We build camera drones to order for single customers, mostly film crews and building surveyors.
We need a hexacopter that carries a reflex camera beneath it on a stabilised payload mount.

1. Volume: about twenty a year, in small lots.
2. Camera: up to 1 kg with lens, 136 mm wide, 113 high, 150 long. Its 1/4-20 socket lies 24 mm ahead of the body's back. Customers change lenses, so the mount must rebalance.
3. Camera movement in flight: endless turning, straight down to 25° up, and 40° of roll each way. It reaches 100°/s within a quarter of a second.
4. In hover, with the camera level, no leg or propeller shows in a picture 70° wide and 50° high, on any heading.
5. Power: our 22.2 V, 5 Ah packs, each 150 x 52 x 43 mm, 740 g, good for 150 A, with an XT90 lead at both ends. One failed pack must not stop a propeller in hover.
6. Propellers: our stock 13 x 5.5 inch, with 4 mm bore and two M3 screws 12 mm apart.
7. Flight: five minutes of hover with a fifth of the charge left, full thrust of twice the weight, and 9.6 kg at take-off with packs and camera.
8. Van bay: 1,700 x 1,200 mm and 650 high, standing ready to fly.
9. It is carried by hand at the body. Seen from above, fingers stay 150 mm clear of the propellers' circles.
10. Landing: 1 m/s without damage, even when one foot touches first.
11. It holds position and heading by itself, and senses a wall ahead of each propeller.
12. A broken arm is changed with hand tools and no soldering.
13. Use: outdoors, in dry weather.

The maker is a light-metal workshop. It cannot make carbon laminate, and builds no moulds or press tools for a single product.

## Design

## Loads behind the brief

My mass estimate is 10.5 kg, or 103 N, so each rotor carries 17 N in hover. Full thrust is 33 N each. For landing I put 300 N on one foot, about three times the whole weight. At 1 m/s I expect some 12 g at the camera mount, which a drop test must confirm.

## Six propellers, clear hands and a clear picture

| Choice | Taken | Alternative, and why it loses |
|---|---|---|
| Rotor plan | three arms fan from each end: two at 600 mm, four at 525 mm | A regular hexagon in 1,200 mm of width has a radius of 502. Its blades pass 117 from fingers closed round the hub's edge, 33 short. The fan gives 170. |
| Arm shape | rises 130 mm | Straight arms put the pods 22° above the lens, inside the picture's 25°. Raised, they stand at 33°. |
| Legs | turn with the camera | Legs fixed to the hub cross the shot as it pans, unless they retract, which needs more drives. |
| Packs | two | One would give 226 A at full throttle, over its 150 A. Three cut thrust to 1.8 times the weight. |
| Camera drives | direct | Half a degree of gear play moves a 70° picture by 0.6 % of its width. |

Two legs stand 45° to each side of the lens and one behind it. Seen from the lens's front, the front feet lie about 55° off its axis, outside the picture's 35°.

## Frame and pods

Two 1.5 mm plates, 32 mm apart, form the hub. Slit clamps between them hold the arms. Arms, boom and camera frames are all 22 mm in diameter, so one clamp serves all 40 places. Full thrust bends an arm by 33 N x 400 mm = 13 N m at its first root clamp: 28 MPa in a 22 x 1.5 tube.

A 500 rpm/V motor gives 0.68 N m at 9,300 rpm, or 660 W from 36 A. Its 40 A speed controller sits in the pod. A freshly charged pack would drive the motor to 10,400 rpm and 36 A x (10,400 / 9,300)² = 45 A, too much for both, so in flight the controller must limit the current to 36 A. A motor on a thin plate rocks, so four spacers round it tie two 2 mm pod plates together. I estimate the pod's twisting resonance at 150 Hz. Hover turns at about 111 Hz, but 9,000 rpm meets the resonance.

## Landing through the pan axis

Turning legs send their load through the pan bearing: 300 N x 457 mm = 137 N m. One crossed roller bearing, 40 x 65 x 10, is rated at 10.6 kN x 26 mm = 276 N m, twice that. It sits under the lower plate, so the hollow spindle carries only the slip ring.

The rack's paired ribs, 5 x 16 mm each, see 300 N x 420 mm / 427 mm³ = 295 MPa, against a yield of about 480. A 22 x 1 leg tube sees 252 MPa just past its root's spigot.

## Three camera axes

| Axis | Needed (estimate) | Motor, rated / peak | Landing load on the bearings |
|---|---|---|---|
| Pan | 0.55 N m with bearing drag | 0.75 / 1.5 N m | 137 of 276 N m |
| Roll | 0.15 N m | 0.5 / 1 N m | 2.0 of about 2.2 kN |
| Tilt | 0.1 N m | 0.5 / 1 N m | shared by both sides |

Direct drives have no gear to hold a weight, so balance matters. A 1 kg camera whose centre of mass lies 10 mm off the tilt axis would load the motor with 0.1 N m all the time. The camera therefore slides 28 mm along an engraved scale. The tray moves 8 mm each way for roll.

The three joints share lid, housing and hub. Only the tilt drive locates its axis endwise; the idler opposite slides on its spindle. Screw heads stop roll and tilt 5° past their range.

The mount hangs from a plate that stands on four rubber buffers. If a buffer tears, the plate drops onto the rack and stays there.

## Pieces at twenty sets a year

| Pieces | Material | Process | What it asks of the shape |
|---|---|---|---|
| Hub, pod, joint and hanger plates | 7075-T6, 1.5 to 5 mm | laser | flat outlines |
| Camera tray | 6061-T6, 3 mm | laser, engraving, drilling | flat, with clinch studs |
| Tube clamps | 6061-T6 | milling, boring, slitting | one shape throughout |
| Arms, boom | 6061-T6 tube, 22 x 1.5 | bent in T4, aged, drilled | one bend radius, 55 mm |
| Straight frame tubes; legs | 6061-T6; 7075-T6, 22 x 1 | sawing, drilling; one slot milled | square ends |
| Drive lids, hubs, seats | 7075-T6 | turning, drilling, milling | round forms from one axis |
| Drive housings | 6061-T6 | turning, drilling | bores open to one side |
| Rack | 7075-T6 | milling | inside corners of 4.5 mm |
| Leg roots | 7075-T6 | turning, milling | one slanted face |
| Elbows, bushes, holders, stalk, grip walls | PA12 | nylon powder printing | no tooling |
| Circuit boards | FR4 | etching, soldering | flat |

Motors, propellers, speed controllers, flight controller, sensors, radios, bearings, slip ring, buffers, lock pin and fasteners are bought.

## Power, leads and compass

Each pack plugs into both plug boards, so either pack feeds all six arms. Each board has a 60 A fuse for each of its three arms. The arms' power leads run inside the tubes to XT60 plugs under the boards. Their signal leads go to a power board between the hub plates.

The pan driver sits above the slip ring, so no pan phase current crosses it. Camera leads run through boom, frames and hollow spindles.

Current in the packs disturbs a compass. It therefore hangs on a plastic stalk 263 mm from the centre, over 200 mm from the nearest pack. The satellite receiver has its own mast. An ultrasonic sensor looks out from each pod.

## Assembly and service

1. Build the pods onto their arms.
2. Build the pan drive in two halves and screw them together through the lower plate.
3. Lay in the arms, close the hub and plug in the boards.
4. Add rack and legs, then the camera mount.
5. Balance the camera. Fit packs with their plugs out, then the propellers. Pull the lock pin out of the rack, and plug in last.

To change an arm, take off the packs and tip up both plug boards, each held by four screws. Unplug the arm's leads, take out the root's four bolts and pin screw, and draw the arm outward.

## Check against the brief

| Need | Verdict |
|---|---|
| Camera and rebalancing | missed in height: the camera trims 28 mm along and 8 mm each way across, but not up or down, so the tray must hang lower and the camera stand on packing plates, their heights worked out from the customers' lenses and from the room to swing inside the yoke |
| Camera movement | range met in flight: endless, 90° down, 30° up, 45° of roll; acceleration to be tested |
| Clear picture | met in hover without wind, against 25° up and 35° sideways: pods at 33° and feet at 55° seen from the lens's front, 29° and 45° from its back |
| One pack lost | met in hover for a pack that goes dead: 80 A from a 150 A pack; not at full throttle. Missed for a shorted pack, which relies on its own protection board: each pack plug must get an ideal diode on the plug board, which keeps the good pack from feeding the short. Its rating, above the 59 A that a plug carries at full throttle on both packs, its cooling and its room on the board have to be worked out |
| Hover time | to be tested: 8 Ah / 80 A = 6 minutes |
| Thrust | missed: 198 N / 103 N = 1.92 |
| Take-off mass | missed: about 10.5 kg against 9.6 |
| Van bay | met with the hub lengthwise and held by the lock pin named below: 1,530 x 1,073 x 575 mm |
| Hand clearance | met: about 170 mm, with fingers 20 mm thick round the hub's edge |
| Landing at 1 m/s | to be tested, with the larger roll bearings named below |
| Position, heading, walls | to be tested |
| Arm change | met: a spare arm comes with its pod and leads, is held by four bolts and a pin screw, and plugs in |
| Dry weather | not shown: only narrow gaps keep dust out, so the drives have to be run in dust, and drives and speed controllers in summer heat, before release |
| Stock packs and propellers | met: XT90 sockets, 4 mm shafts, two M3 threads 12 mm apart |
| Twenty a year | met: no piece needs a mould or press tool of its own |

Mass causes the misses in thrust and take-off mass: aluminium plates and tubes weigh more than carbon laminate, which the shop cannot make. So 0.9 kg must come out, and whatever the other changes add: carbon, bought cut to shape, for the flat plates, legs and straight frame tubes, and 1 mm walls in the arms save an estimated 0.65 + 0.15 + 0.2 = 1.0 kg. That leaves too little for those changes and for the error in my estimate, so the 40 clamps, 15 g each, must also be milled a third lighter, for another 0.2 kg, and the first craft weighed. Strength, stiffness, cooling and price have to be worked out. At 9.6 kg, thrust is 198 N / 94 N = 2.1 times the weight.

Of these weak spots the first stays open, a pin answers the third, and the other two must be cured:

- Once the craft leans more than 4 to 8°, depending on the lens, the front propellers enter a wide shot. Hovering in wind takes some lean, so the buyer has still to say up to what wind the picture must stay clear, and the arms' rise has to be worked out from that.
- The roll bearings come close to their static rating at 12 g, which is itself a guess. A larger pair must go in, with spindle and hub to suit, and they are checked for roughness after a hard landing.
- The pan axis has no brake, so without power the hub can swing on its legs. For carrying and in the van, a 6 mm ball lock pin of hardened steel, 40 mm long in the grip, goes up through the rack into the lower plate, 72 mm from the axis. A push of 20 N on a pod 600 mm out puts 12 N m / 72 mm = 167 N on it, which bends it to about 240 MPa. It must come out before the packs are plugged in, or the pan motor stalls against it, so a red streamer hangs from its ring. The model shows the craft ready to fly, with the pin's two holes but without the pin.
- The pods meet their resonance at 9,000 rpm. I have the first pod run on a stand to the 9,300 rpm that the limit of 36 A allows, and motors and propellers balanced until the stand shows that a pod can stay at 9,000 rpm unharmed. With the lighter plates and arm tubes fitted, the pods must be stiffened to hold the resonance near 150 Hz, which may cost grams, since hover at 9.6 kg turns at about 107 Hz and its two blades beat at 214; how to stiffen them has to be worked out.

The model that follows still lacks the camera's trim in height, the ideal diodes, the larger roll bearings, the lighter pieces and the stiffer pods, and each of them holds up its release.

design.py (build123d, millimetres) builds the pieces and their assembly, and ends with product, the parts list, where each made piece names the folder of its shop programs. Its other words: bodies: what moves as one, the first standing still; joins: how the copies of a body hold; joints: a tree, each at 0 in the pose drawn; cables: drawn only; order: each copy with the way it comes from, and how far; show: about six seconds of the product at work; yearly: how many are made in a year; spec: the ratings, loads, sizes and flows of such a product; drives: what moves each axis; tools: tool points with their payload; balances: it walks, flies, swims or balances. Part 1 of 3:

FILE: design.py
"""Gull-wing camera hexacopter with a three-axis gimbal on a rotating rack."""
import math
from collections import defaultdict

from build123d import *


# ---------------------------------------------------------------- tubes, clamps and screws
TUBE = 22  # arms, legs and gimbal frames
ARM_WALL, TUBE_WALL = 1.5, 1
GAP = 32  # between two plates: the height of a clamp
CLAMP_W, CLAMP_T, CLAMP_PITCH, CLAMP_BORE, CLAMP_SLIT = 40, 7, 30, TUBE + 0.06, 1
CLEAR = {2: 2.4, 2.5: 2.9, 3: 3.4, 4: 4.5}  # clearance holes
PITCH = {2: 0.4, 2.5: 0.45, 3: 0.5, 4: 0.7}
PIN_HOLE = 3.2  # takes the tip of the screw that keeps a tube from twisting or sliding in its clamps
LEAD_IN = 0.5
SLEEVE_D, SLEEVE_BORE, SLEEVE_L = 7, 6, 6.5  # lines each small cable hole
BUSH_BORE, BUSH_L, BUSH_SLIT, BUSH_FLANGE = 16, 4, 4, 1.5  # lines each open end of a tube that cables leave

# ---------------------------------------------------------------- arms, measured from the motor's axis
HEADING = -45  # of the hub's long axis, which is x in all that follows
HUB_Z, RISE = 385, 130
POD_Z = HUB_Z + RISE
LONG_REACH, SHORT_REACH, FAN = 600, 525, 45
# heading, reach, turning sense seen from above, angle at which the propeller stands
ARMS = [(0, LONG_REACH, -1, 141), (FAN, SHORT_REACH, 1, 88), (180 - FAN, SHORT_REACH, -1, 92),
        (180, LONG_REACH, 1, 39), (180 + FAN, SHORT_REACH, -1, 88), (-FAN, SHORT_REACH, 1, 92)]
ARM_ROOT, ARM_KNEE, ARM_END = -453, -364, -94
ARM_SLOPE, ARM_BEND = 36, 55
ARM_WRIST = ARM_KNEE + RISE / math.tan(math.radians(ARM_SLOPE))
ROOT_CLAMPS, POD_CLAMPS = (-447, -404), (-137, -99)  # the first of each carries the pin screw

# ---------------------------------------------------------------- pods
POD_T, POD_ROOT, POD_TIP, POD_W, POD_FLARE = 2, -141, 51, 60, (-33, -15)
GRILLE_X, GRILLE_L, GRILLE_W, GRILLE_PITCH, GRILLE_N = -69, 46, 3.2, 5.6, 6
DIAMOND_R, DIAMOND_SLOT, POD_EYE = 15.5, (21, 4.5), 35
PHASE_AT, LINER, LINER_WALL = 135, (10, 4.3), 0.8  # lines the slot that the motor's wires rise through
POD_SPACER_AT = (14, 25.5)  # four spacers tie the plates together round the motor, so that it doesn't rock
HOLDER_X, HOLDER_T, HOLDER_BOLT, VISOR_TIP = 44.7, 7.4, 25.5, 63
SENSOR_X = HOLDER_X + HOLDER_T / 2
SENSOR_SCREWS = [(20, -7.5), (-20, 7.5)]
ESC_X, ESC_L, ESC_W, ESC_H = -62, 44, 23, 19
MOTOR_D, MOTOR_BASE, MOTOR_FOOT, MOTOR_TOP, MOTOR_SEAT, MOTOR_PCD, MOTOR_SHAFT = 47, 40, 4.5, 28, 33, 25, 4
MOTOR_STATOR, MOTOR_STACK = 41, 14
PROP_HUB_D, PROP_HUB_H, PROP_SCREWS, PROP_PITCH = 20, 7, 12, 140
# radius, chord, thickness
BLADE = [(7, 10, 4.6), (22, 12, 4), (45, 19, 3.4), (70, 24, 3), (98, 26, 2.6), (125, 24, 2.1), (147, 19, 1.7), (159, 13, 1.3), (165, 5, 0.9)]
# upper and lower side, from the leading edge back, in chords and thicknesses
AEROFOIL = [[(0.5, 0), (0.42, 0.38), (0.2, 0.6), (-0.15, 0.45), (-0.5, -0.1)], [(0.5, 0), (0.42, -0.3), (0.2, -0.4), (-0.15, -0.3), (-0.5, -0.1)]]

# ---------------------------------------------------------------- hub
HUB_T = 1.5
FLOOR_Z, CEILING_Z = HUB_Z - GAP / 2, HUB_Z + GAP / 2
DECK_Z = CEILING_Z + HUB_T
HUB_R, WING_R = 164, 210
WING = [(105, 127), (81, 194)]
TONGUE = [(158, 33), (201, 20)]
NOTCH_R, NOTCH_W = 129, 30
GRIP_R, GRIP_X = (172, 201), (52, 70)  # the hand slot in each wing
VENT = [(13, 50), (24, 50), (35, 64), (35, 83), (13, 90)]
TRIM_T, TRIM_LAP = 1, 2  # rubber edging of the upper plate's vents, which the looms pass
HATCH = (58, 44)  # in the lower plate, under each plug board
WALL_T, WALL_BOLT, WALL_WINDOW = 4, (78, 186), (124, 21)
END_X, END_R, END_W, END_CORNER, TAB_X, TAB_W, END_SLOT_R, END_SLOT_W = 49, 148, 126, (128, 76), 166, 40, 129, 5.4
PACK_X, PACK_L, PACK_W, PACK_H = 76.5, 150, 52, 43
PAD_L, PAD_W, PAD_T, PAD_NOTCH = 124, 50, 5.7, (18, 22)  # 54 cm2 under the middle of each pack, notched round the arms' bolts
PACK_Z = DECK_Z + HUB_T + PAD_T
BOARD_T = 1.6
PLUG_R, PLUG_HALF = (95, 150), 30  # the plug board is a sector about +y
PLUG_SCREWS = [(r, 90 + a) for r in (103, 142) for a in (-26, 26)]
SOCKET_R, SOCKET_AT, SOCKET_H = 117, (-21, -7, 7, 21), 25
XT90_PINS, XT90_PIN, XT60_PINS, XT60_PIN = 10.9, 4.5, 7.2, 2.4
XT30_PINS, TAP_HOLE = 5, 1.4
FEED_AT, FEED_R, FEED_MOUTH, FEED_H = (14, 0, -14), 139, 108, 8.4  # arm sockets under the plug board, midway between the pins of those above
TAP_AT, TAP_R = 20.5, 137  # the fused tap's pigtail
WELL_R, WELL_HALF = (98, 146), 23.5  # the opening under a plug board clears its live copper, and leaves each plug 10 to draw out
POWER_Y, POWER_L, POWER_W, POWER_HOLES, POWER_LIFT = 122, 80, 60, (72, 36), 3
POWER_TAB, INLET_X, INLET_Y = (8, 28), 49, 116  # carries the XT30 inlet, whose mouth faces the hub's open side
LOOM_PITCH, BUS_Y = 11.6, 112  # the arms' plugs along its inner edge; the flight controller's plug
RADIO_AT, RADIO, RADIO_PLUG_X = (50, -146), (40, 24, 10), 36
AERIAL_AT, AERIAL_L, AERIAL_THREAD, AERIAL_STUD = (81, -168), 54, 6, 7  # they hang under the lower plate, outside the sweep of rack and legs
PLUG_DEPTH = 2  # of the keyed sockets in the bought units
BALL_AT, BALL_D, BALL_NECK, BALL_H = (35, 38), 16, 7, 15
CONTROL_PLATE, CONTROLLER = (86, 92), (34, 48, 24)
CONTROL_Z = DECK_Z + BALL_H + HUB_T
MAST_AT, MAST_D, MAST_L, MAST_SCREWS, MAST_FOOT_T, MAST_WAY = (-128, 15), 6, 64, 26, 5, 3.4
PUCK_D, PUCK_H = 48, 11
COMPASS, COMPASS_PLUG = (20, 20, 8), 12  # on a stalk under the far wing, away from the packs and their leads; room for its plug
STALK_AT, STALK_FOOT, STALK_SCREWS = (0, -158), (24, 36, 4), 26
STALK_D, STALK_WAY, STALK_KNEE, STALK_SLOPE, STALK_REACH, STALK_END, STALK_BEND = 10, 4, 5, 30, 72, 7, 7  # it passes over the sweep of rack and legs
SHELF_T, SHELF_RIM, SHELF_BACK, SHELF_POCKET = 2, 2, 4, 1  # at the stalk's end

# ---------------------------------------------------------------- direct drives, measured from the back of the lid
ENCODER_D, ENCODER_BORE, ENCODER_T, ENCODER_R = 45, 25, BOARD_T, 18
ENCODER_SCREWS = (120, 240)
# Four linear Hall sensors read the axial field of a diametric ring, which is a pure sine of the angle. They lie under the outer edge of
# a joint's ring (30 to 50 mT) and under the inner edge of the pan ring (23 to 34 mT). The drivers subtract opposite sensors, which
# cancels the motor's own field, and learn gain and zero in one slow sweep of each axis.
HALL_R, HALL_AT = 19.5, (0, 90, 180, 270)
WIRE_R, WIRE_AT = 25.5, 30  # where the leads leave a lid
BOND, SLIDE = 0.04, 0.02  # play of a motor's bonded seats, and of a bearing's, which take retaining compound
MAGNET_T, MAGNET_W, BEARING_SHOULDER = 2, 3, 1.2

JOINT_D, JOINT_PCD, JOINT_L = 70, 65, 32
JOINT_LID, JOINT_FLOOR, JOINT_WALL, JOINT_PILOT = 2, 3, 4.5, 18
JOINT_MOTOR = dict(d=60, stack=10, ends=4.5, gap_d=43, bore=33, rim=1.8)  # frameless 60 x 10
JOINT_BEARING, JOINT_BEARINGS = (15, 28, 7, 19.2), (8, 25)  # 6902: bore, outside, width, inner ring
JOINT_STACK, JOINT_TIP, JOINT_BORE, JOINT_NECK = 12, 34.5, 10, 18.6
JOINT_FACE, JOINT_FLANGE_D, JOINT_FLANGE_T, JOINT_BODY, JOINT_RECESS = 36, 56, 3.5, (42, 25), 29.2
JOINT_COLLAR = (ENCODER_BORE - 1, 6)  # spreads the spindle's bending into the lid's floor
CLIP_GROOVE = (14.3, 1.1)  # DIN 471, 15 x 1
FINS, FIN_W, FIN_ROOT = (11.5, 16, 20.5), 2.5, 65
OUTPUT_CLAMPS = (-9, 9)
STOP_R, STOP_RELIEF, STOP_HALF = 26.5, 23, 71  # a screw's head in a relief of the flange stops each joint 5 degrees past its range
ROLL_STOPS, TILT_STOP = (-15, 15), 30
IDLER_FLOAT = 1  # the idler's single bearing stands this far off its shoulder, and slides on the spindle

PAN_D, PAN_PCD, PAN_WAIST, PAN_RIM = 82, 76, 74, 9
PAN_LID, PAN_FLOOR, PAN_WALL, PAN_PILOT = 4, 5, 1.5, 62
PAN_MOTOR = dict(d=70, stack=10, ends=5, gap_d=51, bore=40, rim=2)  # frameless 70 x 10
PAN_REAR, PAN_STACK, PAN_TIP, PAN_BORE = 10.5, 14.5, 61, 10
PAN_STEM, PAN_WAY = 16, 17  # the spindle carries only the slip ring, and guides the rotor into the stator by the bore of carrier and hub
PAN_FACE, PAN_FLANGE_D, PAN_FLANGE_T, RACK_PCD = 62.5, 60, 7, 51
# One crossed roller bearing under the lower plate carries the rack, and takes the legs' landing moment straight into the housing
PAN_BEARING, PAN_ROLLERS, PAN_SHOULDERS = (40, 65, 10), (52, 3.8), (46, 59)  # bore, outside, width; rollers' circle and size; inner and outer shoulder
PAN_SPIGOT, SEAT_WEB, PAN_NIP = 2, 3.5, 0.05  # the housing's spigot centres the seat; each ring stands proud of its seat by the nip, so that it is clamped
CAP_T, CAP_PCD, CAP_NOTCH = 3, 73, 6.5  # the cap presses the split outer ring shut; its notches pass the heads of the seat's screws
CARRIER_POCKET, CARRIER_FLANGE, CARRIER_PILOT = (34, 30), 4, 2  # the rotor's carrier clamps the inner ring against the hub
PAN_RECESS, HUB_PCD = (38, 52), 29  # of the screws that draw the two together
SLIP_D, SLIP_L, SLIP_STUB = 12.5, 20, 6
PAN_DRIVER_X, PAN_DRIVER = -17, (18, 32, 12)  # on the lid, so that no phase current passes the slip ring

# ---------------------------------------------------------------- rack, legs and gimbal; x is along the lens
PAN_POSE = 135
RACK_T, RACK_SEAT, RACK_HUB, RACK_RING, RING_W = 10, 1.5, 35, 72, 5
RIB_W, RIB_H, SPOKE_W, SPOKE_L, TIP_T = 5, 16, 32, 159, 6  # twin ribs carry each leg
LOCK_HOLE = 6.2  # in rack and lower hub plate, for the 6 mm ball lock pin that is out in flight; they meet half a turn from PAN_POSE, clear of all leads
RACK_Z = CEILING_Z - PAN_FACE + RACK_SEAT - RACK_T
LEGS_AT, LEG_R, LEG_SLOPE = (45, 180, -45), 138, 45
HEAD_D, HEAD_L, COLLAR_D, COLLAR_L, SPIGOT_L, SPIGOT_BORE = 30, 15, 24, 23, 35, 15  # of a leg's root
LEG_SCREWS = [(x, y) for x in (-6, 10) for y in (7, -7)]
LEG_DOWELS, DOWEL_D, DOWEL_L = [(-11, 0), (15, 0)], 4, 10
DOWEL_PRESS, DOWEL_SLIP, DOWEL_HOLE = DOWEL_D - 0.02, DOWEL_D + 0.02, DOWEL_L / 2 + 1  # reamed in the root and in the rack; depth in the root
LEG_L = round((RACK_Z - TUBE / 2) / math.sin(math.radians(LEG_SLOPE)) - COLLAR_L)
BUFFER_D, BUFFER_H, BUFFER_PLATE, BUFFER_STUD, BUFFER_BOSS, HANG_L = 10, 10, 1, 10, 15, 25
HANGERS = [(50, 12), (50, -12), (-35, 35), (-35, -35)]
HANGER_BORE = PAN_D + 6  # it sways on its buffers round the pan bearing's seat
GIMBAL_T = 3
ROLL_PLATE_T, ROLL_SCREW_AT = 5, 15  # the whole yoke overhangs the roll drive's plate; two more screws flank its top one
ROLL_SLEEVE_L = SLEEVE_L + ROLL_PLATE_T - GIMBAL_T
HANGER_Z = RACK_Z + RACK_T + BUFFER_H
BOOM_Z = HANGER_Z - HANG_L - GIMBAL_T - GAP / 2
BOOM_CLAMPS, BOOM_END = (-40, 36), 42  # the boom is one tube of the arms' stock, bent on their die
DRIVER_AT, DRIVER = (3, 39), (50, 34, 12)  # gimbal controller
AXIS_Z, TILT_X, YOKE_X, YOKE_Y, CRADLE_DROP = 135, 20, -78, 135, 59
YOKE_SHIFT = -14  # along its bar, to balance the tilt motor
MOUNT_CLAMPS, MOUNT_TUBE, MOUNT_END, MOUNT_EYE = (42, 67), 37, 76, 12
MOUNT_WAY, MOUNT_PIN, LOOM_WAY = sum(MOUNT_CLAMPS) / 2, MOUNT_CLAMPS[1], 10.2
POST_X = YOKE_X - JOINT_FACE
CRADLE_Y, CRADLE_Z = YOKE_Y - JOINT_FACE, AXIS_Z - CRADLE_DROP
ELBOW_BALL, ELBOW_D, ELBOW_L, ELBOW_SEAT, ELBOW_WAY = 29, 27, 26, 11, 18
RIVET_AT, RIVET_HOLE = 19, 3.1  # a blind rivet backs the bond of each socket
UPRIGHT_TOP, TRAY_WAY = 15, -58
TRAY_CLAMPS, TRAY_Z = (-36, 36), CRADLE_Z + GAP / 2  # their nuts are slackened from below, with the camera on, to trim the roll balance
IMU_X, IMU = 52, (14, 20, 6)
# The camera is slid back on its tray until its centre of mass lies on the tilt axis, as a direct drive needs
CAMERA_SHIFT, TRAY_SHIFT = -31, -5
TRIPOD_X = 20  # the socket lies under the sensor, 38 behind the lens mount
TILT_TRIM, ROLL_TRIM, TICK_PITCH = (-8, 20), 8, 4  # travel of the camera on the tray, and each way of the tray on its bar
TRIPOD_SLOT = [TRIPOD_X + CAMERA_SHIFT + trim for trim in TILT_TRIM]
CAMERA_X, CAMERA_Y, CAMERA_H, PRISM_H, LENS_Z, LENS_L = (-4, 58), (-78, 58), 81, 113, 46, 88

BLIND_RIVET_D = 3  # body diameter
BLIND_RIVET_GRIP = 4.25  # elbow and tube
BLIND_RIVET_HEAD = 6.3  # head diameter
BLIND_RIVET_RIM = 0.45  # thickness of the head's rim, over the sheet
BLIND_RIVET_CROWN = 1.3  # height of the head over the sheet
BLIND_RIVET_SINK = 0.0  # depth of the 120 degree countersink, 0 for a dome head
BLIND_RIVET_BULB = 4.3  # diameter of the set blind end
BLIND_RIVET_MANDREL = 2  # mandrel diameter

YOKE_SIDES = (-YOKE_Y - IDLER_FLOAT, YOKE_Y)
KEY_AT = CRADLE_Y - ELBOW_SEAT - YOKE_SHIFT + TRAY_SHIFT + TRAY_CLAMPS[1]  # the middle of the slot under the cradle's bar, which keeps the tray level

# each straight tube: its length, its cable holes (place along it, diameter), its ends in elbows (0 and 1), the angle of their rivets, and its pin holes
TUBES = {
    "Leg": (LEG_L, [], (), 0, []),
    "Yoke bar": (YOKE_SIDES[1] - YOKE_SIDES[0] - 2 * ELBOW_SEAT, [(-YOKE_SIDES[0] - ELBOW_SEAT - YOKE_SHIFT, SLEEVE_D)], (0, 1), 0,
                 [-YOKE_SIDES[0] - ELBOW_SEAT - YOKE_SHIFT + OUTPUT_CLAMPS[0]]),
    "Yoke arm": (TILT_X - MOUNT_TUBE - YOKE_X - ELBOW_SEAT, [(MOUNT_WAY - MOUNT_TUBE, MOUNT_EYE)], (1,), 0, [MOUNT_PIN - MOUNT_TUBE]),
    "Cradle upright": (UPRIGHT_TOP + CRADLE_DROP - ELBOW_SEAT, [(UPRIGHT_TOP, SLEEVE_D)], (1,), 0, [UPRIGHT_TOP + OUTPUT_CLAMPS[1]]),
    "Cradle bar": (2 * (CRADLE_Y - ELBOW_SEAT), [(CRADLE_Y - ELBOW_SEAT - YOKE_SHIFT + TRAY_WAY, SLEEVE_D)], (0, 1), 90, []),
}

LOW = (Align.CENTER, Align.CENTER, Align.MIN)
HIGH = (Align.CENTER, Align.CENTER, Align.MAX)
CUT = Mode.SUBTRACT


def polar(r, angle, *z):
    return (r * math.cos(math.radians(angle)), r * math.sin(math.radians(angle)), *z)


def circle_of(r, count, start=0):
    return [polar(r, start + k * 360 / count) for k in range(count)]


def four(x, y):
    return [(x, y), (-x, y), (-x, -y), (x, -y)]


def both_sides(points):
    """An outline that is symmetric about x, from its upper half."""
    return [(x, -y) for x, y in reversed(points)] + list(points)


def clamp_holes(*stations):
    return [(x, side * CLAMP_PITCH / 2) for x in stations for side in (1, -1)]


def rounded(points, radius):
    with BuildSketch(mode=Mode.PRIVATE) as shape:
        Polygon(*points, align=None)
        fillet(shape.vertices(), radius)
    return shape.sketch


def sector(inner, outer, half, heading=90, radius=0):
    with BuildSketch(mode=Mode.PRIVATE) as shape:
        Circle(outer)
        Circle(inner, mode=CUT)
        Polygon((0, 0), *[polar(2 * outer, heading + a) for a in (-half, 0, half)], align=None, mode=Mode.INTERSECT)
        if radius:
            fillet(shape.vertices(), radius)
    return shape.sketch


def section(profile):
    """Half the section of a round piece, from (diameter, z) or (diameter, z, chamfer) corners."""
    with BuildSketch(Plane.XZ, mode=Mode.PRIVATE) as shape:
        Polygon(*[(d / 2, z) for d, z in chamfered(profile)], align=None)
    return shape.sketch


def chamfered(profile):
    points = []
    for k, (d, z, *edge) in enumerate(profile):
        if not edge:
            points.append((d, z))
            continue
        for other in (profile[k - 1], profile[(k + 1) % len(profile)]):
            share = edge[0] / math.hypot((other[0] - d) / 2, other[1] - z)
            points.append((d + (other[0] - d) * share, z + (other[1] - z) * share))
    return points


def turned(profile):
    with BuildPart() as piece:
        revolve(section(profile), Axis.Z)
    return piece.part


def ring(outer, bore, length, z=0):
    return turned([(bore, z), (outer, z), (outer, z + length), (bore, z + length)])


# ================================================================ arms and pods
def make_tube_clamp():
    """The tube runs along x; the bolt on the +y side draws the slit shut."""
    with BuildPart() as clamp:
        with BuildSketch(Plane.YZ) as face:
            Rectangle(CLAMP_W, GAP)
            chamfer(face.vertices(), LEAD_IN)
            Circle(CLAMP_BORE / 2, mode=CUT)
        extrude(amount=CLAMP_T / 2, both=True)
        chamfer(clamp.edges().filter_by(GeomType.CIRCLE), LEAD_IN)
        Box(CLAMP_T, CLAMP_W, CLAMP_SLIT, align=(Align.CENTER, Align.MIN, Align.CENTER), mode=CUT)
        with Locations(*clamp_holes(0)):
            Cylinder(CLEAR[3] / 2, GAP, mode=CUT)
        Cylinder(3 / 2, GAP, align=LOW, mode=CUT)  # M3, for the pin screw
    return clamp.part


def make_arm():
    with BuildPart() as arm:
        with BuildLine(Plane.XZ) as path:
            FilletPolyline((ARM_ROOT, -RISE), (ARM_KNEE, -RISE), (ARM_WRIST, 0), (ARM_END, 0), radius=ARM_BEND)
        with BuildSketch(Plane.YZ.offset(ARM_END)):
            Circle(TUBE / 2)
            Circle(TUBE / 2 - ARM_WALL, mode=CUT)
        sweep(path=path.wire())
        with Locations((ROOT_CLAMPS[0], 0, -RISE), (POD_CLAMPS[0], 0, 0)):
            Cylinder(PIN_HOLE / 2, TUBE, align=LOW, mode=CUT)
    return arm.part


POD_BOLTS = clamp_holes(*POD_CLAMPS) + [(HOLDER_X, HOLDER_BOLT), (HOLDER_X, -HOLDER_BOLT)]
POD_POSTS = four(*POD_SPACER_AT)


def make_pod_plate():
    outline = rounded(both_sides([(POD_TIP, POD_W / 2), (POD_FLARE[1], POD_W / 2), (POD_FLARE[0], CLAMP_W / 2), (POD_ROOT, CLAMP_W / 2)]), 1)
    with BuildPart() as plate:
        with BuildSketch():
            add(outline)
            with Locations(*POD_BOLTS, *POD_POSTS, (POD_CLAMPS[0], 0), *circle_of(MOTOR_PCD / 2, 4)):
                Circle(CLEAR[3] / 2, mode=CUT)
            Circle(5, mode=CUT)  # under the motor's shaft
            with PolarLocations(DIAMOND_R, 4, 45):
                SlotOverall(*DIAMOND_SLOT, rotation=90, mode=CUT)
            with Locations((POD_EYE, 0)):
                RectangleRounded(12, 28, 5, mode=CUT)
            with Locations((GRILLE_X, 0)), GridLocations(0, GRILLE_PITCH, 1, GRILLE_N):
                SlotOverall(GRILLE_L, GRILLE_W, mode=CUT)
            with Locations((sum(POD_CLAMPS) / 2, 0)), GridLocations(0, 19, 1, 2):
                RectangleRounded(28, 9, 2, mode=CUT)
        extrude(amount=POD_T)
    return plate.part


def make_slot_liner():
    """Pushed up into a slot of the pod plate, whose underside is z = 0."""
    with BuildPart() as liner:
        with BuildSketch():
            SlotOverall(*LINER)
        extrude(amount=POD_T)
        with BuildSketch():
            SlotOverall(*[size + 2 for size in LINER])
        extrude(amount=-1)
        with BuildSketch():
            SlotOverall(*[size - 2 * LINER_WALL for size in LINER])
        extrude(amount=POD_T, both=True, mode=CUT)
    return liner.part


def make_tube_bush():
    """Pushed into a tube's end from below z = 0; its slit lets it on over a loom that has its plugs."""
    spigot = TUBE - 2 * ARM_WALL - 0.2
    with BuildPart() as liner:
        revolve(section([(BUSH_BORE, -BUSH_FLANGE, LEAD_IN), (TUBE, -BUSH_FLANGE, 0.4), (TUBE, 0), (spigot, 0), (spigot, BUSH_L, 0.3), (BUSH_BORE, BUSH_L, 0.3)]), Axis.Z)
        Box(TUBE, BUSH_SLIT, 2 * BUSH_L, align=(Align.MIN, Align.CENTER, Align.CENTER), mode=CUT)
    return liner.part


def make_sensor_holder():
    """Spaces the plates at the pod's tip; its visor runs on flush with the upper one."""
    back = HOLDER_X - HOLDER_T / 2
    with BuildPart() as holder:
        with BuildSketch(Plane.XZ):
            Polygon((back, -GAP / 2), (SENSOR_X, -GAP / 2), (SENSOR_X, 13), (POD_TIP + 2, GAP / 2 - 1), (VISOR_TIP, GAP / 2), (VISOR_TIP, GAP / 2 + POD_T),
                    (POD_TIP + 0.4, GAP / 2 + POD_T), (POD_TIP + 0.4, GAP / 2), (back, GAP / 2), align=None)
        extrude(amount=POD_W / 2, both=True)
        with BuildSketch(Plane.YZ.offset(back)):
            RectangleRounded(32, 24, 3)
            with Locations(*SENSOR_SCREWS):
                Circle(1.7 / 2)  # pilots of the tapping screws
        extrude(amount=HOLDER_T, mode=CUT)
        with Locations(*POD_BOLTS[-2:]):
            Cylinder(CLEAR[3] / 2, 2 * GAP, mode=CUT)
        with Locations((POD_TIP + 4, POD_W / 4), (POD_TIP + 4, -POD_W / 4)):
            Cylinder(1.25, 2 * GAP, mode=CUT)
    return holder.part


def make_range_sensor():
    with BuildPart() as sensor:
        with BuildSketch(Plane.YZ):
            Rectangle(45, 20)
            with Locations(*SENSOR_SCREWS):
                Circle(1.2, mode=CUT)
        extrude(amount=BOARD_T)
        with Locations(Plane.YZ.offset(BOARD_T)):
            with Locations((13, 0), (-13, 0)):
                Cylinder(8, 12, align=LOW)
                with Locations((0, 0, 11)):
                    Cylinder(6.5, 1, align=LOW, mode=CUT)
        with Locations((-3, 0, 5)):
            Box(6, 12, 5)  # keyed socket
    return sensor.part


def make_speed_controller():
    with BuildPart() as case:
        Box(ESC_L, ESC_W, ESC_H, align=LOW)
        fillet(case.edges().filter_by(Axis.X), 1.5)
        with Locations((0, 0, ESC_H)), GridLocations(0, 4, 1, 5):
            Box(ESC_L - 10, 2, 5, align=HIGH, mode=CUT)  # between the cooling fins
    return case.part


def make_motor_base():
    with BuildPart() as base:
        with BuildSketch():
            Circle(MOTOR_BASE / 2)
            with PolarLocations(MOTOR_BASE / 2, 4, 45):
                Circle(7, mode=CUT)
            with Locations(*circle_of(MOTOR_PCD / 2, 4)):
                Circle(3 / 2, mode=CUT)
        extrude(amount=MOTOR_FOOT)
        Cylinder(8, MOTOR_TOP - 3, align=LOW)  # bearing tube
        Cylinder(4.1, MOTOR_TOP, align=LOW, mode=CUT)
    return base.part


def make_motor_windings():
    with BuildPart() as stator:
        with Locations((0, 0, (MOTOR_FOOT + MOTOR_TOP - 2) / 2)):
            Cylinder(MOTOR_STATOR / 2, MOTOR_STACK)
            Cylinder(MOTOR_STATOR / 2 - 1, MOTOR_STACK + 6)
            Cylinder(8, MOTOR_TOP, mode=CUT)
            with PolarLocations(17, 12):
                Box(12, 1.6, MOTOR_TOP, mode=CUT)
    return stator.part


def make_motor_bell():
    skirt, inside = MOTOR_FOOT + 0.5, MOTOR_STATOR + 0.5
    with BuildPart() as bell:
        revolve(section([(0, 0.5), (8, 0.5), (8, MOTOR_TOP - 2), (inside, MOTOR_TOP - 2), (inside, skirt), (MOTOR_D, skirt), (MOTOR_D, MOTOR_TOP, 2),
                         (18, MOTOR_TOP), (18, MOTOR_SEAT), (MOTOR_SHAFT, MOTOR_SEAT), (MOTOR_SHAFT, MOTOR_SEAT + 6, 0.4), (0, MOTOR_SEAT + 6)]), Axis.Z)
        with BuildSketch(Plane.XY.offset(MOTOR_TOP)):
            with PolarLocations(15, 6, 30):
                RectangleRounded(9, 9, 2)
        extrude(amount=-2, mode=CUT)
        with Locations((PROP_SCREWS / 2, 0, MOTOR_SEAT), (-PROP_SCREWS / 2, 0, MOTOR_SEAT)):
            Cylinder(3 / 2, 6, align=HIGH, mode=CUT)
    return bell.part


def make_propeller(sense=1):
    """13 x 5.5 inch; sense 1 turns anticlockwise seen from above. Hub: bore 4, two M3 at 12."""
    with BuildPart() as propeller:
        for r, chord, thick in BLADE:
            twist = min(math.degrees(math.atan(PROP_PITCH / (2 * math.pi * r))), 1.1 * r)
            cos, sin = polar(1, twist)
            with BuildSketch(Plane.YZ.offset(r)):
                with BuildLine():
                    for side in AEROFOIL:
                        Spline(*[(sense * (u * chord * cos - v * thick * sin), PROP_HUB_H / 2 + u * chord * sin + v * thick * cos) for u, v in side])
                make_face()
        blade = loft()
        add(blade.rotate(Axis.Z, 180))
        Cylinder(PROP_HUB_D / 2, PROP_HUB_H, align=LOW)
        Cylinder(MOTOR_SHAFT / 2 + 0.02, PROP_HUB_H, align=LOW, mode=CUT)
        with GridLocations(PROP_SCREWS, 0, 2, 1):
            Cylinder(3.2 / 2, PROP_HUB_H, align=LOW, mode=CUT)
    return propeller.part


# ================================================================ hub
def root_point(heading, reach, x, y=0):
    return tuple((Rot(0, 0, heading) * Pos(reach + x, y)).position)[:2]


ROOT_BOLTS = [root_point(a, reach, *hole) for a, reach, *_ in ARMS for hole in clamp_holes(*ROOT_CLAMPS)]
ROOT_PINS = [root_point(a, reach, ROOT_CLAMPS[0]) for a, reach, *_ in ARMS]
MAST_HOLES = [(MAST_AT[0] + side * MAST_SCREWS / 2, MAST_AT[1]) for side in (1, -1)]
PLUG_POSTS = [polar(r, a + turn) for turn in (0, 180) for r, a in PLUG_SCREWS]
POWER_POSTS = [(x, POWER_Y + y) for x, y in four(POWER_HOLES[0] / 2, POWER_HOLES[1] / 2)]
AERIALS = [(side * AERIAL_AT[0], AERIAL_AT[1]) for side in (1, -1)]
STALK_HOLES = [(STALK_AT[0] + side * STALK_SCREWS / 2, STALK_AT[1]) for side in (1, -1)]


def hub_outline():
    with BuildSketch(mode=Mode.PRIVATE) as outline:
        Circle(HUB_R)
        with PolarLocations(0, 2):
            Polygon((0, 0), *WING, (WING[1][0] - 9, WING[1][1] + 25), (9 - WING[1][0], WING[1][1] + 25), *[(-x, y) for x, y in reversed(WING)], align=None)
            Polygon(*both_sides(TONGUE[::-1]), align=None)
        Circle(WING_R, mode=Mode.INTERSECT)
        for heading, reach, *_ in ARMS:
            if reach == SHORT_REACH:  # the short arms rise through notches
                with Locations(Rot(0, 0, heading) * Pos(NOTCH_R + HUB_R / 2, 0)):
                    RectangleRounded(HUB_R, NOTCH_W, 3, mode=CUT)
    return outline.sketch


def hub_blank():
    """What both hub plates share."""
    outline = hub_outline()
    with BuildSketch(mode=Mode.PRIVATE) as grip:
        Circle(GRIP_R[1])
        Circle(GRIP_R[0], mode=CUT)
        Polygon((GRIP_X[0] - 4, GRIP_R[0] - 13), (GRIP_X[1], GRIP_R[0] + 11), (GRIP_X[1] - 4, WING_R), (4 - GRIP_X[1], WING_R), (-GRIP_X[1], GRIP_R[0] + 11),
                (4 - GRIP_X[0], GRIP_R[0] - 13), align=None, mode=Mode.INTERSECT)
        fillet(grip.vertices(), 2)
    vents = [rounded([(s * x, y) for x, y in VENT[::s]], 3) for s in (1, -1)]
    with BuildSketch(mode=Mode.PRIVATE) as blank:
        add(outline)
        with PolarLocations(0, 2):
            add([grip.sketch, *vents], mode=CUT)
        Circle(PAN_PILOT / 2, mode=CUT)
        with Locations(*ROOT_BOLTS, *four(*WALL_BOLT), *PLUG_POSTS, *MAST_HOLES, *circle_of(PAN_PCD / 2, 6, 30)):
            Circle(CLEAR[3] / 2, mode=CUT)
    return blank.sketch


def well_outline():
    return sector(*WELL_R, WELL_HALF, radius=5)


def make_vent_trim():
    """Grips the edge of a vent in a plate that lies about z = 0."""
    vent = rounded(VENT, 3)
    lap, way = offset(vent, TRIM_LAP), offset(vent, -TRIM_T)
    with BuildPart() as trim:
        extrude(lap, amount=HUB_T / 2 + TRIM_T, both=True)
        extrude(lap - vent, amount=HUB_T / 2, both=True, mode=CUT)
        extrude(way, amount=HUB_T + TRIM_T, both=True, mode=CUT)
    return trim.part


def make_upper_hub_plate():
    blank, window = hub_blank(), rounded(both_sides([(106, 46), (84, 46), (56, 20)]), 5)
    well = well_outline()
    with BuildPart() as plate:
        with BuildSketch():
            add(blank)
            with PolarLocations(0, 2):
                add([window, well], mode=CUT)
            with Locations(*ROOT_PINS):
                Circle(CLEAR[3] / 2, mode=CUT)
            with Locations(*four(*BALL_AT)):
                Circle(BALL_NECK / 2, mode=CUT)
            with Locations(MAST_AT):
                Circle(MAST_D / 2, mode=CUT)
        extrude(amount=HUB_T)
    return plate.part


def make_lower_hub_plate():
    blank, window = hub_blank(), rounded(both_sides([(106, 46), (84, 46), (56, 20)]), 5)
    with BuildPart() as plate:
        with BuildSketch():
            add(blank)
            with PolarLocations(0, 2):
                add(window, mode=CUT)
            with Locations((0, POWER_Y), (0, -POWER_Y)):
                RectangleRounded(*HATCH, 5, mode=CUT)
            with Locations(*AERIALS):
                Circle(AERIAL_THREAD / 2 + 0.2, mode=CUT)
            with Locations(*POWER_POSTS, *STALK_HOLES):
                Circle(CLEAR[3] / 2, mode=CUT)
            with Locations((0, -RACK_RING)):
                Circle(LOCK_HOLE / 2, mode=CUT)
            with Locations(STALK_AT):
                Circle(SLEEVE_D / 2, mode=CUT)
        extrude(amount=HUB_T)
    return plate.part


def on_end_plate(point):
    return END_X < abs(point[0]) < TAB_X and abs(point[1]) < END_W / 2


def make_end_plate():
    """Lies over the arm roots and carries a pack."""
    with BuildPart() as plate:
        with BuildSketch() as face:
            Polygon(*both_sides([(END_R + 10, 0.6 * END_CORNER[1] + 45), END_CORNER, (100, END_W / 2), (END_X, END_W / 2)]), align=None)
            Circle(END_R, mode=Mode.INTERSECT)
            with Locations((TAB_X, 0)):
                Rectangle(30, TAB_W, align=(Align.MAX, Align.CENTER))
            fillet(face.vertices(), 2)
            SlotArc(CenterArc((0, 0), END_SLOT_R, -21, 42, mode=Mode.PRIVATE), END_SLOT_W, mode=CUT)
            with Locations(*[(-x, -y) for x, y in ROOT_BOLTS + ROOT_PINS + MAST_HOLES if on_end_plate((x, y)) and x < 0]):
                Circle(CLEAR[3] / 2, mode=CUT)
        extrude(amount=HUB_T)
    return plate.part


def make_wing_wall():
    """Closes the wing's edge between the plates, and is the grip to carry the craft by."""
    outline = hub_outline()
    with BuildPart() as wall:
        with BuildSketch():
            add(sector(WING_R - WALL_T, WING_R - 0.3, 30))
            for side in (1, -1):
                add(sector(WING_R - 13, WING_R - 1, 4, 90 + side * 24.5))
            add(outline, mode=Mode.INTERSECT)
            with Locations(*four(*WALL_BOLT)[:2]):
                Circle(CLEAR[3] / 2, mode=CUT)
        extrude(amount=GAP)
        with BuildSketch(Plane.XZ):
            with Locations((0, GAP / 2)):
                RectangleRounded(*WALL_WINDOW, 7)
        extrude(amount=-WING_R, mode=CUT)
    return wall.part


def make_controller_plate():
    with BuildPart() as plate:
        with BuildSketch() as face:
            RectangleRounded(*CONTROL_PLATE, 8)
            with Locations((CONTROL_PLATE[0] / 2 + 2, 22), (CONTROL_PLATE[0] / 2 + 2, -22), (-CONTROL_PLATE[0] / 2 - 2, 22), (-CONTROL_PLATE[0] / 2 - 2, -22)):
                Circle(6, mode=CUT)
            for heading in (0, 180):
                SlotArc(CenterArc((0, 0), 29, heading - 36, 72, mode=Mode.PRIVATE), 9, mode=CUT)
            with GridLocations(0, 72, 1, 2):
                SlotOverall(36, 9, mode=CUT)
            with Locations(*four(*BALL_AT)):
                Circle(BALL_NECK / 2, mode=CUT)
        extrude(amount=HUB_T)
    return plate.part


def make_damping_ball():
    lip, top = BALL_NECK / 2 + 2, BALL_H + HUB_T
    with BuildPart() as ball:
        with BuildSketch(Plane.XZ):
            with BuildLine():
                Polyline((lip, 0), (BALL_NECK / 2, 0), (BALL_NECK / 2, -HUB_T), (lip, -HUB_T), (lip - 1, -HUB_T - 1.5), (2, -HUB_T - 1.5), (2, 1.5), (lip - 1, 1.5))
                ThreePointArc((lip - 1, 1.5), (BALL_D / 2 - 1.5, BALL_H / 2), (lip - 1, BALL_H - 1.5))
                Polyline((lip - 1, BALL_H - 1.5), (2, BALL_H - 1.5), (2, top + 1.5), (lip - 1, top + 1.5), (lip, top), (BALL_NECK / 2, top), (BALL_NECK / 2, BALL_H),
                         (lip, BALL_H))
                ThreePointArc((lip, BALL_H), (BALL_D / 2, BALL_H / 2), (lip, 0))
            make_face()
        revolve(axis=Axis.Z)
    return ball.part


def make_flight_controller():
    with BuildPart() as case:
        Box(*CONTROLLER, align=LOW)
        with Locations((0, 0, CONTROLLER[2])):
            Box(CONTROLLER[0], 12, 2, align=HIGH, mode=CUT)
        fillet(case.edges().filter_by(Axis.X).group_by(Axis.Z)[-1].sort_by(Axis.Y)[::3], 6)
        with Locations((0, CONTROLLER[1] / 2, 7), (0, -CONTROLLER[1] / 2, 7)):
            Box(CONTROLLER[0] - 6, 4, 8, mode=CUT)  # rows of keyed sockets
    return case.part


def cased(size, radius, *sockets):
    """A bought unit; each socket is its middle, the way it faces, its width and its height. Two cut corners key it."""
    with BuildPart() as case:
        Box(*size, align=LOW)
        fillet(case.edges(), radius)
        for middle, way, width, height in sockets:
            with BuildSketch(Plane(middle, x_dir=(abs(way[1]), 1 - abs(way[1]), 0), z_dir=way)) as mouth:
                Rectangle(width, height)
                chamfer(mouth.vertices().group_by(Axis.X)[0], height / 5)
            extrude(amount=-PLUG_DEPTH, mode=CUT)
    return case.part


def make_radio(side):
    length, width, height = RADIO
    return cased(RADIO, 1.5, ((side * (RADIO_PLUG_X - RADIO_AT[0]), width / 2, height / 2), (0, 1, 0), 8, 4), ((side * length / 2, 0, height / 2), (side, 0, 0), 3, 3))


def make_aerial():
    """A rubber whip that points down from z = 0, with a threaded foot."""
    return turned([(0, -AERIAL_L), (5, -AERIAL_L, 1.5), (6, -14), (9, -10), (9, 0), (AERIAL_THREAD, 0), (AERIAL_THREAD, AERIAL_STUD, LEAD_IN), (0, AERIAL_STUD)])


def make_battery_pad():
    with BuildPart() as pad:
        with BuildSketch():
            Rectangle(PAD_W, PAD_L)
            with Locations((-PAD_W / 2, PAD_L / 2), (-PAD_W / 2, -PAD_L / 2)):
                RectangleRounded(2 * PAD_NOTCH[0], 2 * PAD_NOTCH[1], 2, mode=CUT)
        extrude(amount=PAD_T)
    return pad.part


def make_mast_foot():
    with BuildPart() as foot:
        with BuildSketch():
            for turn in (0, 90):
                SlotOverall(MAST_SCREWS + 10, 11, rotation=turn)
            with GridLocations(MAST_SCREWS, 0, 2, 1):
                Circle(CLEAR[3] / 2, mode=CUT)
        extrude(amount=MAST_FOOT_T)
        Cylinder(6, 18, align=LOW)
        Cylinder(END_SLOT_W / 2 - 0.2, 2 * HUB_T + 0.5, align=HIGH)  # lines the lead's way through both plates
        revolve(section([(0, -MAST_D), (MAST_WAY, -MAST_D), (MAST_WAY, MAST_FOOT_T), (MAST_D + 0.3, MAST_FOOT_T), (MAST_D + 0.3, 17), (MAST_D + 2, 18), (0, 18)]),
                Axis.Z, mode=CUT)
    return foot.part


def make_mast():
    return ring(MAST_D, MAST_D - 2 * TUBE_WALL, MAST_L)


def make_satellite_puck():
    """Its socket takes the top of the mast at z = 0."""
    r, low = PUCK_D / 2, 2
    with BuildPart() as puck:
        with BuildSketch(Plane.XZ):
            with BuildLine():
                Polyline((0, low + PUCK_H), (0, 0), (MAST_D / 2 + 0.1, 0), (MAST_D / 2 + 0.1, -8), (5, -8), (6, low), (r - 3, low), (r, low + 3), (r, low + 4),
                         (r - 0.6, low + 4.3), (r, low + 4.6), (r, low + 6))
                ThreePointArc((r, low + 6), (r - 3, low + 8.6), (r - 10, low + PUCK_H))
                Line((r - 10, low + PUCK_H), (0, low + PUCK_H))
            make_face()
        revolve(axis=Axis.Z)
    return puck.part


STALK_DROP = STALK_KNEE + STALK_REACH * math.tan(math.radians(STALK_SLOPE))
STALK_MOUTH = STALK_REACH + STALK_END + SHELF_BACK
STALK_PATH = [(0, HUB_T + 0.5), (0, -STALK_KNEE), (STALK_REACH, -STALK_DROP), (STALK_MOUTH, -STALK_DROP)]
COMPASS_X, COMPASS_Z = STALK_MOUTH + COMPASS_PLUG + COMPASS[0] / 2, -STALK_DROP - COMPASS[2] / 2


def make_compass_stalk():
    """Hangs under a plate at z = 0 and reaches out along x; the lead runs inside it, and a pocket in its shelf clocks the compass."""
    length, width, height = COMPASS
    back, front, floor, top = STALK_MOUTH - SHELF_BACK, COMPASS_X + length / 2 + SHELF_RIM, COMPASS_Z - SHELF_T, STALK_D / 2 + 1 - STALK_DROP
    with BuildPart() as stalk:
        with BuildLine(Plane.XZ) as stem:
            FilletPolyline((0, 0), *STALK_PATH[1:], radius=STALK_BEND)
        with BuildSketch():
            Circle(STALK_D / 2)
        sweep(path=stem.wire())
        with BuildSketch():
            RectangleRounded(*STALK_FOOT[:2], 5)
            with GridLocations(0, STALK_SCREWS, 1, 2):
                Circle(CLEAR[3] / 2, mode=CUT)
        extrude(amount=-STALK_FOOT[2])
        Cylinder(SLEEVE_D / 2 - 0.2, STALK_PATH[0][1], align=LOW)  # lines the lead's way through the plate
        with BuildSketch(Plane.XZ):
            Polygon((back, floor), (front, floor), (front, COMPASS_Z + SHELF_POCKET), (STALK_MOUTH, COMPASS_Z + SHELF_POCKET), (STALK_MOUTH, top), (back, top), align=None)
        extrude(amount=width / 2 + SHELF_RIM, both=True)
        with Locations((COMPASS_X, 0, COMPASS_Z)):
            Box(length + 0.4, width + 0.4, height, align=LOW, mode=CUT)
        with BuildLine(Plane.XZ) as way:
            FilletPolyline(*STALK_PATH, radius=STALK_BEND)
        with BuildSketch(Plane.XY.offset(STALK_PATH[0][1])):
            Circle(STALK_WAY / 2)
        sweep(path=way.wire(), mode=CUT)
    return stalk.part


def make_compass():
    return cased(COMPASS, 1, ((-COMPASS[0] / 2, 0, COMPASS[2] / 2), (-1, 0, 0), 8, 4))


# ---------------------------------------------------------------- boards and their sockets
def on_ray(angle, across, along):
    """A point beside the ray that lies at this angle from +y."""
    return root_point(angle, 0, across, along)


# plus first, then minus
SOCKET_PINS = [[polar(SOCKET_R + s * XT90_PINS / 2, 90 + a) for s in (1, -1)] for a in SOCKET_AT]
FEED_PINS = [[on_ray(a, s * XT60_PINS / 2, FEED_R) for s in (1, -1)] for a in FEED_AT]
TAP_PINS = [on_ray(TAP_AT, -2.5, TAP_R + s * XT30_PINS / 2) for s in (1, -1)]


def make_plug_board():
    with BuildPart() as board:
        with BuildSketch():
            add(sector(*PLUG_R, PLUG_HALF))
            with Locations(*PLUG_POSTS[:4]):
                Circle(3.2 / 2, mode=CUT)
            with Locations(*sum(SOCKET_PINS, [])):
                Circle(XT90_PIN / 2 + 0.1, mode=CUT)
            with Locations(*sum(FEED_PINS, [])):
                Circle(XT60_PIN / 2 + 0.1, mode=CUT)
            with Locations(*TAP_PINS):
                Circle(TAP_HOLE / 2, mode=CUT)
        extrude(amount=BOARD_T)
    return board.part


def make_battery_socket():
    """XT90, upright, with a plug in it; the chamfered end keys it, and is minus: it points to the hub's centre."""
    with BuildPart() as socket:
        with BuildSketch() as shell:
            Rectangle(21.5, 11.5)
            chamfer(shell.vertices().group_by(Axis.X)[0], 3)
        extrude(amount=SOCKET_H)
        extrude(offset(shell.sketch, -1, mode=Mode.PRIVATE).moved(Pos(0, 0, SOCKET_H)), amount=-3, mode=CUT)
        with Locations(*[(1, side * 11.5 / 2, SOCKET_H - z) for side in (1, -1) for z in (5, 7.5, 10)]):
            Box(13, 1, 1.2, mode=CUT)  # grip
        with GridLocations(XT90_PINS, 0, 2, 1):
            Cylinder(XT90_PIN / 2, BOARD_T + 1, align=HIGH)
    return socket.part

def make_arm_socket():
    """XT60, angled, with the arm's plug in it; it hangs under the board with its pins at the origin, minus at the chamfered side."""
    with BuildPart() as socket:
        with Locations((0, 3, 0)):
            Box(15.6, FEED_R - FEED_MOUTH + 3, FEED_H, align=(Align.CENTER, Align.MAX, Align.MAX))
        chamfer(socket.edges().filter_by(Axis.Y).group_by(Axis.X)[0], 2)
        with GridLocations(XT60_PINS, 0, 2, 1):
            Cylinder(XT60_PIN / 2, BOARD_T + 1, align=LOW)
    return socket.part


def make_power_board():
    with BuildPart() as board:
        with BuildSketch() as face:
            Rectangle(POWER_L, POWER_W)
            with Locations((POWER_L / 2, 0)):
                Rectangle(2 * POWER_TAB[0], POWER_TAB[1])
            fillet(face.vertices(), 1)
            with GridLocations(*POWER_HOLES, 2, 2):
                Circle(3.2 / 2, mode=CUT)
        extrude(amount=BOARD_T)
    return board.part


def make_encoder_board():
    with BuildPart() as board:
        with BuildSketch():
            Circle(ENCODER_D / 2)
            Circle(ENCODER_BORE / 2, mode=CUT)
            with Locations(*[polar(ENCODER_R, a) for a in ENCODER_SCREWS]):
                Circle(2.2 / 2, mode=CUT)
        extrude(amount=ENCODER_T)
    return board.part


# ================================================================ direct drives
def make_stator(d, stack, gap_d, **_):
    with BuildPart() as stator:
        with BuildSketch():
            Circle(d / 2)
            Circle(gap_d / 2, mode=CUT)
            with PolarLocations(gap_d / 2, 18):
                Rectangle(2.4, 1.2, mode=CUT)
        extrude(amount=stack)
    return stator.part


def make_coils(d, stack, ends, gap_d, rim, **_):
    outer, inner = d - 2 * rim, gap_d + 2.6
    with BuildPart() as coils:
        for foot, tip in ((0, -ends), (stack, stack + ends)):
            revolve(section([(inner, foot), (outer, foot), (outer, tip, 1.3), (inner, tip, 1.3)]), Axis.Z)
            with Locations((0, 0, tip)), PolarLocations((outer + inner) / 4, 18):
                Box(8, 1, 1.5 * ends, mode=CUT)
    return coils.part


def make_rotor(stack, gap_d, bore, **_):
    with BuildPart() as rotor:
        with BuildSketch(Plane.XY.offset(-2)):
            Circle(gap_d / 2 - 0.6)
            Circle(bore / 2, mode=CUT)
            with PolarLocations(gap_d / 2 - 0.6, 20):
                Rectangle(4.8, 0.5, mode=CUT)  # between the magnets
        extrude(amount=stack + 4)
    return rotor.part


def make_inner_ring(bore, outer, width, shoulder):
    return ring(shoulder, bore, width)


def make_outer_ring(bore, outer, width, shoulder):
    return turned([(shoulder + 0.2, 0), (outer, 0, 0.3), (outer, width, 0.3), (shoulder + 0.2, width)])


def rollers(d):
    """The flanks of the crossed rollers' row, from the diameter d outward."""
    middle, half = PAN_BEARING[2] / 2, PAN_ROLLERS[1] / math.sqrt(2)
    return [(d, middle - half), (d + 2 * half, middle), (d, middle + half)]


def make_pan_inner_ring():
    (bore, _, width), row, land = PAN_BEARING, rollers(PAN_ROLLERS[0]), PAN_ROLLERS[0] - 0.5
    return turned([(bore, 0, LEAD_IN), (land, 0), (land, row[0][1]), *row, (land, row[-1][1]), (land, width), (bore, width, LEAD_IN)])


def make_pan_outer_ring():
    (_, outer, width), land = PAN_BEARING, PAN_ROLLERS[0] + 0.5
    return turned([(outer, 0, LEAD_IN), (land, 0), *rollers(land), (land, width), (outer, width, LEAD_IN)])


CLIP_Z = JOINT_BEARINGS[1] + JOINT_BEARING[2]
SEAT_Z = GAP + HUB_T
RING_Z = SEAT_Z + SEAT_WEB
CAP_Z, CARRIER_END = RING_Z + PAN_BEARING[2], RING_Z + CARRIER_PILOT
CAP_SCREWS, HUB_SCREWS = circle_of(CAP_PCD / 2, 12, 15), circle_of(HUB_PCD / 2, 8)
JOINT_SCREWS, PAN_SCREWS = circle_of(JOINT_PCD / 2, 6), circle_of(PAN_PCD / 2, 6, 30)
ROLL_SCREWS = JOINT_SCREWS + [polar(JOINT_PCD / 2, side * ROLL_SCREW_AT) for side in (1, -1)]  # every lid and housing has these holes
BOARD_SCREWS = [polar(ENCODER_R, a) for a in ENCODER_SCREWS]
OUTPUT_BOLTS = [(y, x) for x, y in clamp_holes(*OUTPUT_CLAMPS)]
TAPPED = dict(joint_housing=(6.5, 7.5), joint_hub=(9, 10), pan_housing=(6.5, 7.5), pan_bearing_seat=(8, 9), leg_root=(7.2, 8.4))  # depth of thread and of hole

JOINT_JOURNAL, PAN_JOURNAL = JOINT_BEARING[0] - SLIDE, PAN_BEARING[0] - SLIDE

JOINT_LID_PROFILE = [
    (JOINT_BORE, -2, LEAD_IN), (JOINT_PILOT - 0.2, -2, LEAD_IN), (JOINT_PILOT - 0.2, 0), (JOINT_D, 0, 0.3), (JOINT_D, JOINT_LID), (JOINT_MOTOR["d"], JOINT_LID),
    (JOINT_MOTOR["d"], JOINT_FLOOR, 0.3), (JOINT_COLLAR[0], JOINT_FLOOR), (*JOINT_COLLAR, LEAD_IN), (JOINT_NECK, JOINT_COLLAR[1]),
    (JOINT_NECK, JOINT_BEARINGS[0]), (JOINT_JOURNAL, JOINT_BEARINGS[0]), (JOINT_JOURNAL, CLIP_Z),
    (CLIP_GROOVE[0], CLIP_Z), (CLIP_GROOVE[0], CLIP_Z + CLIP_GROOVE[1]), (JOINT_JOURNAL, CLIP_Z + CLIP_GROOVE[1]),
    (JOINT_JOURNAL, JOINT_TIP, 0.3), (JOINT_BORE, JOINT_TIP, LEAD_IN)]

PAN_LID_PROFILE = [
    (PAN_BORE, -HUB_T, LEAD_IN), (PAN_PILOT - 0.3, -HUB_T, LEAD_IN), (PAN_PILOT - 0.3, 0), (PAN_D, 0, 0.3), (PAN_D, PAN_LID), (PAN_MOTOR["d"], PAN_LID),
    (PAN_MOTOR["d"], PAN_FLOOR, 0.3), (PAN_STEM, PAN_FLOOR), (PAN_STEM, PAN_TIP, LEAD_IN),
    (SLIP_D + 0.1, PAN_TIP, 0.3), (SLIP_D + 0.1, PAN_TIP - SLIP_L), (PAN_BORE, PAN_TIP - SLIP_L)]


def stator_seat(motor, lid, stack, wall):
    """From the front wall back to the lid: room for the coils, the stack's shoulder, its bonded bore."""
    shoulder = stack + motor["stack"]
    return [(motor["d"] - 2, wall), (motor["d"] - 2, shoulder), (motor["d"] + BOND, shoulder), (motor["d"] + BOND, lid, 0.3)]


JOINT_HOUSING_PROFILE = [
    (JOINT_D, JOINT_LID, 0.3), *[corner for z in FINS for corner in ((JOINT_D, z), (FIN_ROOT, z), (FIN_ROOT, z + FIN_W), (JOINT_D, z + FIN_W))],
    (JOINT_D, JOINT_L, 3), (JOINT_BODY[0] + 1, JOINT_L, 0.3), (JOINT_BODY[0] + 1, JOINT_L - JOINT_WALL),
    *stator_seat(JOINT_MOTOR, JOINT_LID, JOINT_STACK, JOINT_L - JOINT_WALL)]

PAN_HOUSING_PROFILE = [
    (PAN_D, PAN_LID, 0.3), (PAN_D, PAN_LID + PAN_RIM), (PAN_WAIST, PAN_LID + PAN_RIM), (PAN_WAIST, GAP - PAN_RIM), (PAN_D, GAP - PAN_RIM), (PAN_D, GAP, 0.3),
    (PAN_PILOT - 0.3, GAP), (PAN_PILOT - 0.3, SEAT_Z + PAN_SPIGOT, LEAD_IN), (PAN_MOTOR["gap_d"], SEAT_Z + PAN_SPIGOT, 0.3), (PAN_MOTOR["gap_d"], GAP - PAN_WALL),
    *stator_seat(PAN_MOTOR, PAN_LID, PAN_STACK, GAP - PAN_WALL)]


def bearing_seats(bearing, places, recess, face):
    """From the flange's face back: the recess, the front seat, the land between the outer rings, the rear seat."""
    _, outer, width, _ = bearing
    seat, land = outer + SLIDE, outer - 2 * BEARING_SHOULDER
    return [(recess, face, LEAD_IN), (recess, places[1] + width), (seat, places[1] + width, 0.3), (seat, places[1]), (land, places[1]),
            (land, places[0] + width), (seat, places[0] + width), (seat, places[0], 0.3)]


JOINT_SHOULDER, PAN_SHOULDER = JOINT_STACK + JOINT_MOTOR["stack"] + 2, PAN_STACK + PAN_MOTOR["stack"] + 2
JOINT_HUB_PROFILE = [
    (JOINT_MOTOR["bore"] - BOND, JOINT_BEARINGS[0], 0.3), (JOINT_MOTOR["bore"] - BOND, JOINT_SHOULDER), (JOINT_MOTOR["bore"] + 4, JOINT_SHOULDER),
    (JOINT_MOTOR["bore"] + 4, JOINT_BODY[1]), JOINT_BODY, (JOINT_BODY[0], JOINT_FACE - JOINT_FLANGE_T), (JOINT_FLANGE_D, JOINT_FACE - JOINT_FLANGE_T, 0.3),
    (JOINT_FLANGE_D, JOINT_FACE, LEAD_IN), *bearing_seats(JOINT_BEARING, JOINT_BEARINGS, JOINT_RECESS, JOINT_FACE)]

PAN_HUB_PROFILE = [
    (PAN_WAY, CARRIER_END + PAN_NIP, LEAD_IN), (PAN_JOURNAL, CARRIER_END + PAN_NIP, LEAD_IN), (PAN_JOURNAL, CAP_Z), (PAN_SHOULDERS[0], CAP_Z),
    (PAN_SHOULDERS[0], PAN_FACE - PAN_FLANGE_T), (PAN_FLANGE_D - 0.05, PAN_FACE - PAN_FLANGE_T, 0.3), (PAN_FLANGE_D - 0.05, PAN_FACE, LEAD_IN),
    (PAN_RECESS[0], PAN_FACE, LEAD_IN), PAN_RECESS, (PAN_WAY, PAN_RECESS[1])]

PAN_CARRIER_PROFILE = [
    (PAN_MOTOR["bore"] - BOND, PAN_REAR, 0.3), (PAN_MOTOR["bore"] - BOND, PAN_SHOULDER), (PAN_MOTOR["bore"] + 1, PAN_SHOULDER),
    (PAN_MOTOR["bore"] + 1, RING_Z - CARRIER_FLANGE), (PAN_SHOULDERS[0], RING_Z - CARRIER_FLANGE, 0.3), (PAN_SHOULDERS[0], RING_Z), (PAN_JOURNAL, RING_Z),
    (PAN_JOURNAL, CARRIER_END, 0.3), (PAN_WAY, CARRIER_END), (PAN_WAY, CARRIER_POCKET[1], LEAD_IN), CARRIER_POCKET, (CARRIER_POCKET[0], PAN_REAR, LEAD_IN)]

SEAT_FACE, SEAT_SOCKET = CAP_Z - PAN_NIP, (PAN_PILOT - 0.3 + SLIDE, SEAT_Z + PAN_SPIGOT + 0.2)
PAN_SEAT_PROFILE = [
    (SEAT_SOCKET[0], SEAT_Z, 0.3), (PAN_D, SEAT_Z, 0.3), (PAN_D, SEAT_FACE, 0.3), (PAN_BEARING[1] + SLIDE, SEAT_FACE, LEAD_IN), (PAN_BEARING[1] + SLIDE, RING_Z),
    (PAN_SHOULDERS[1], RING_Z), (PAN_SHOULDERS[1], SEAT_SOCKET[1]), SEAT_SOCKET]


def lid(profile, screws, thread):
    with BuildPart() as piece:
        revolve(section(profile), Axis.Z)
        with Locations(*screws):
            Cylinder(CLEAR[thread] / 2, 12, mode=CUT)
        with Locations(*BOARD_SCREWS):
            Cylinder(2 / 2, 12, mode=CUT)  # M2
        with Locations(polar(WIRE_R, WIRE_AT)):
            Cylinder(SLEEVE_D / 2, 12, mode=CUT)
    return piece.part


def make_joint_lid():
    return lid(JOINT_LID_PROFILE, ROLL_SCREWS, 2.5)


def make_pan_spindle():
    return lid(PAN_LID_PROFILE, PAN_SCREWS, 3)


def make_joint_housing():
    with BuildPart() as housing:
        revolve(section(JOINT_HOUSING_PROFILE), Axis.Z)
        with Locations(*[(x, y, JOINT_LID) for x, y in ROLL_SCREWS]):
            Cylinder(2.5 / 2, TAPPED["joint_housing"][1], align=LOW, mode=CUT)  # M2.5
        with Locations(*[polar(STOP_R, a, JOINT_L) for a in (*ROLL_STOPS, TILT_STOP)]):
            Cylinder(3 / 2, JOINT_WALL, align=HIGH, mode=CUT)  # M3, for the stop screws
    return housing.part
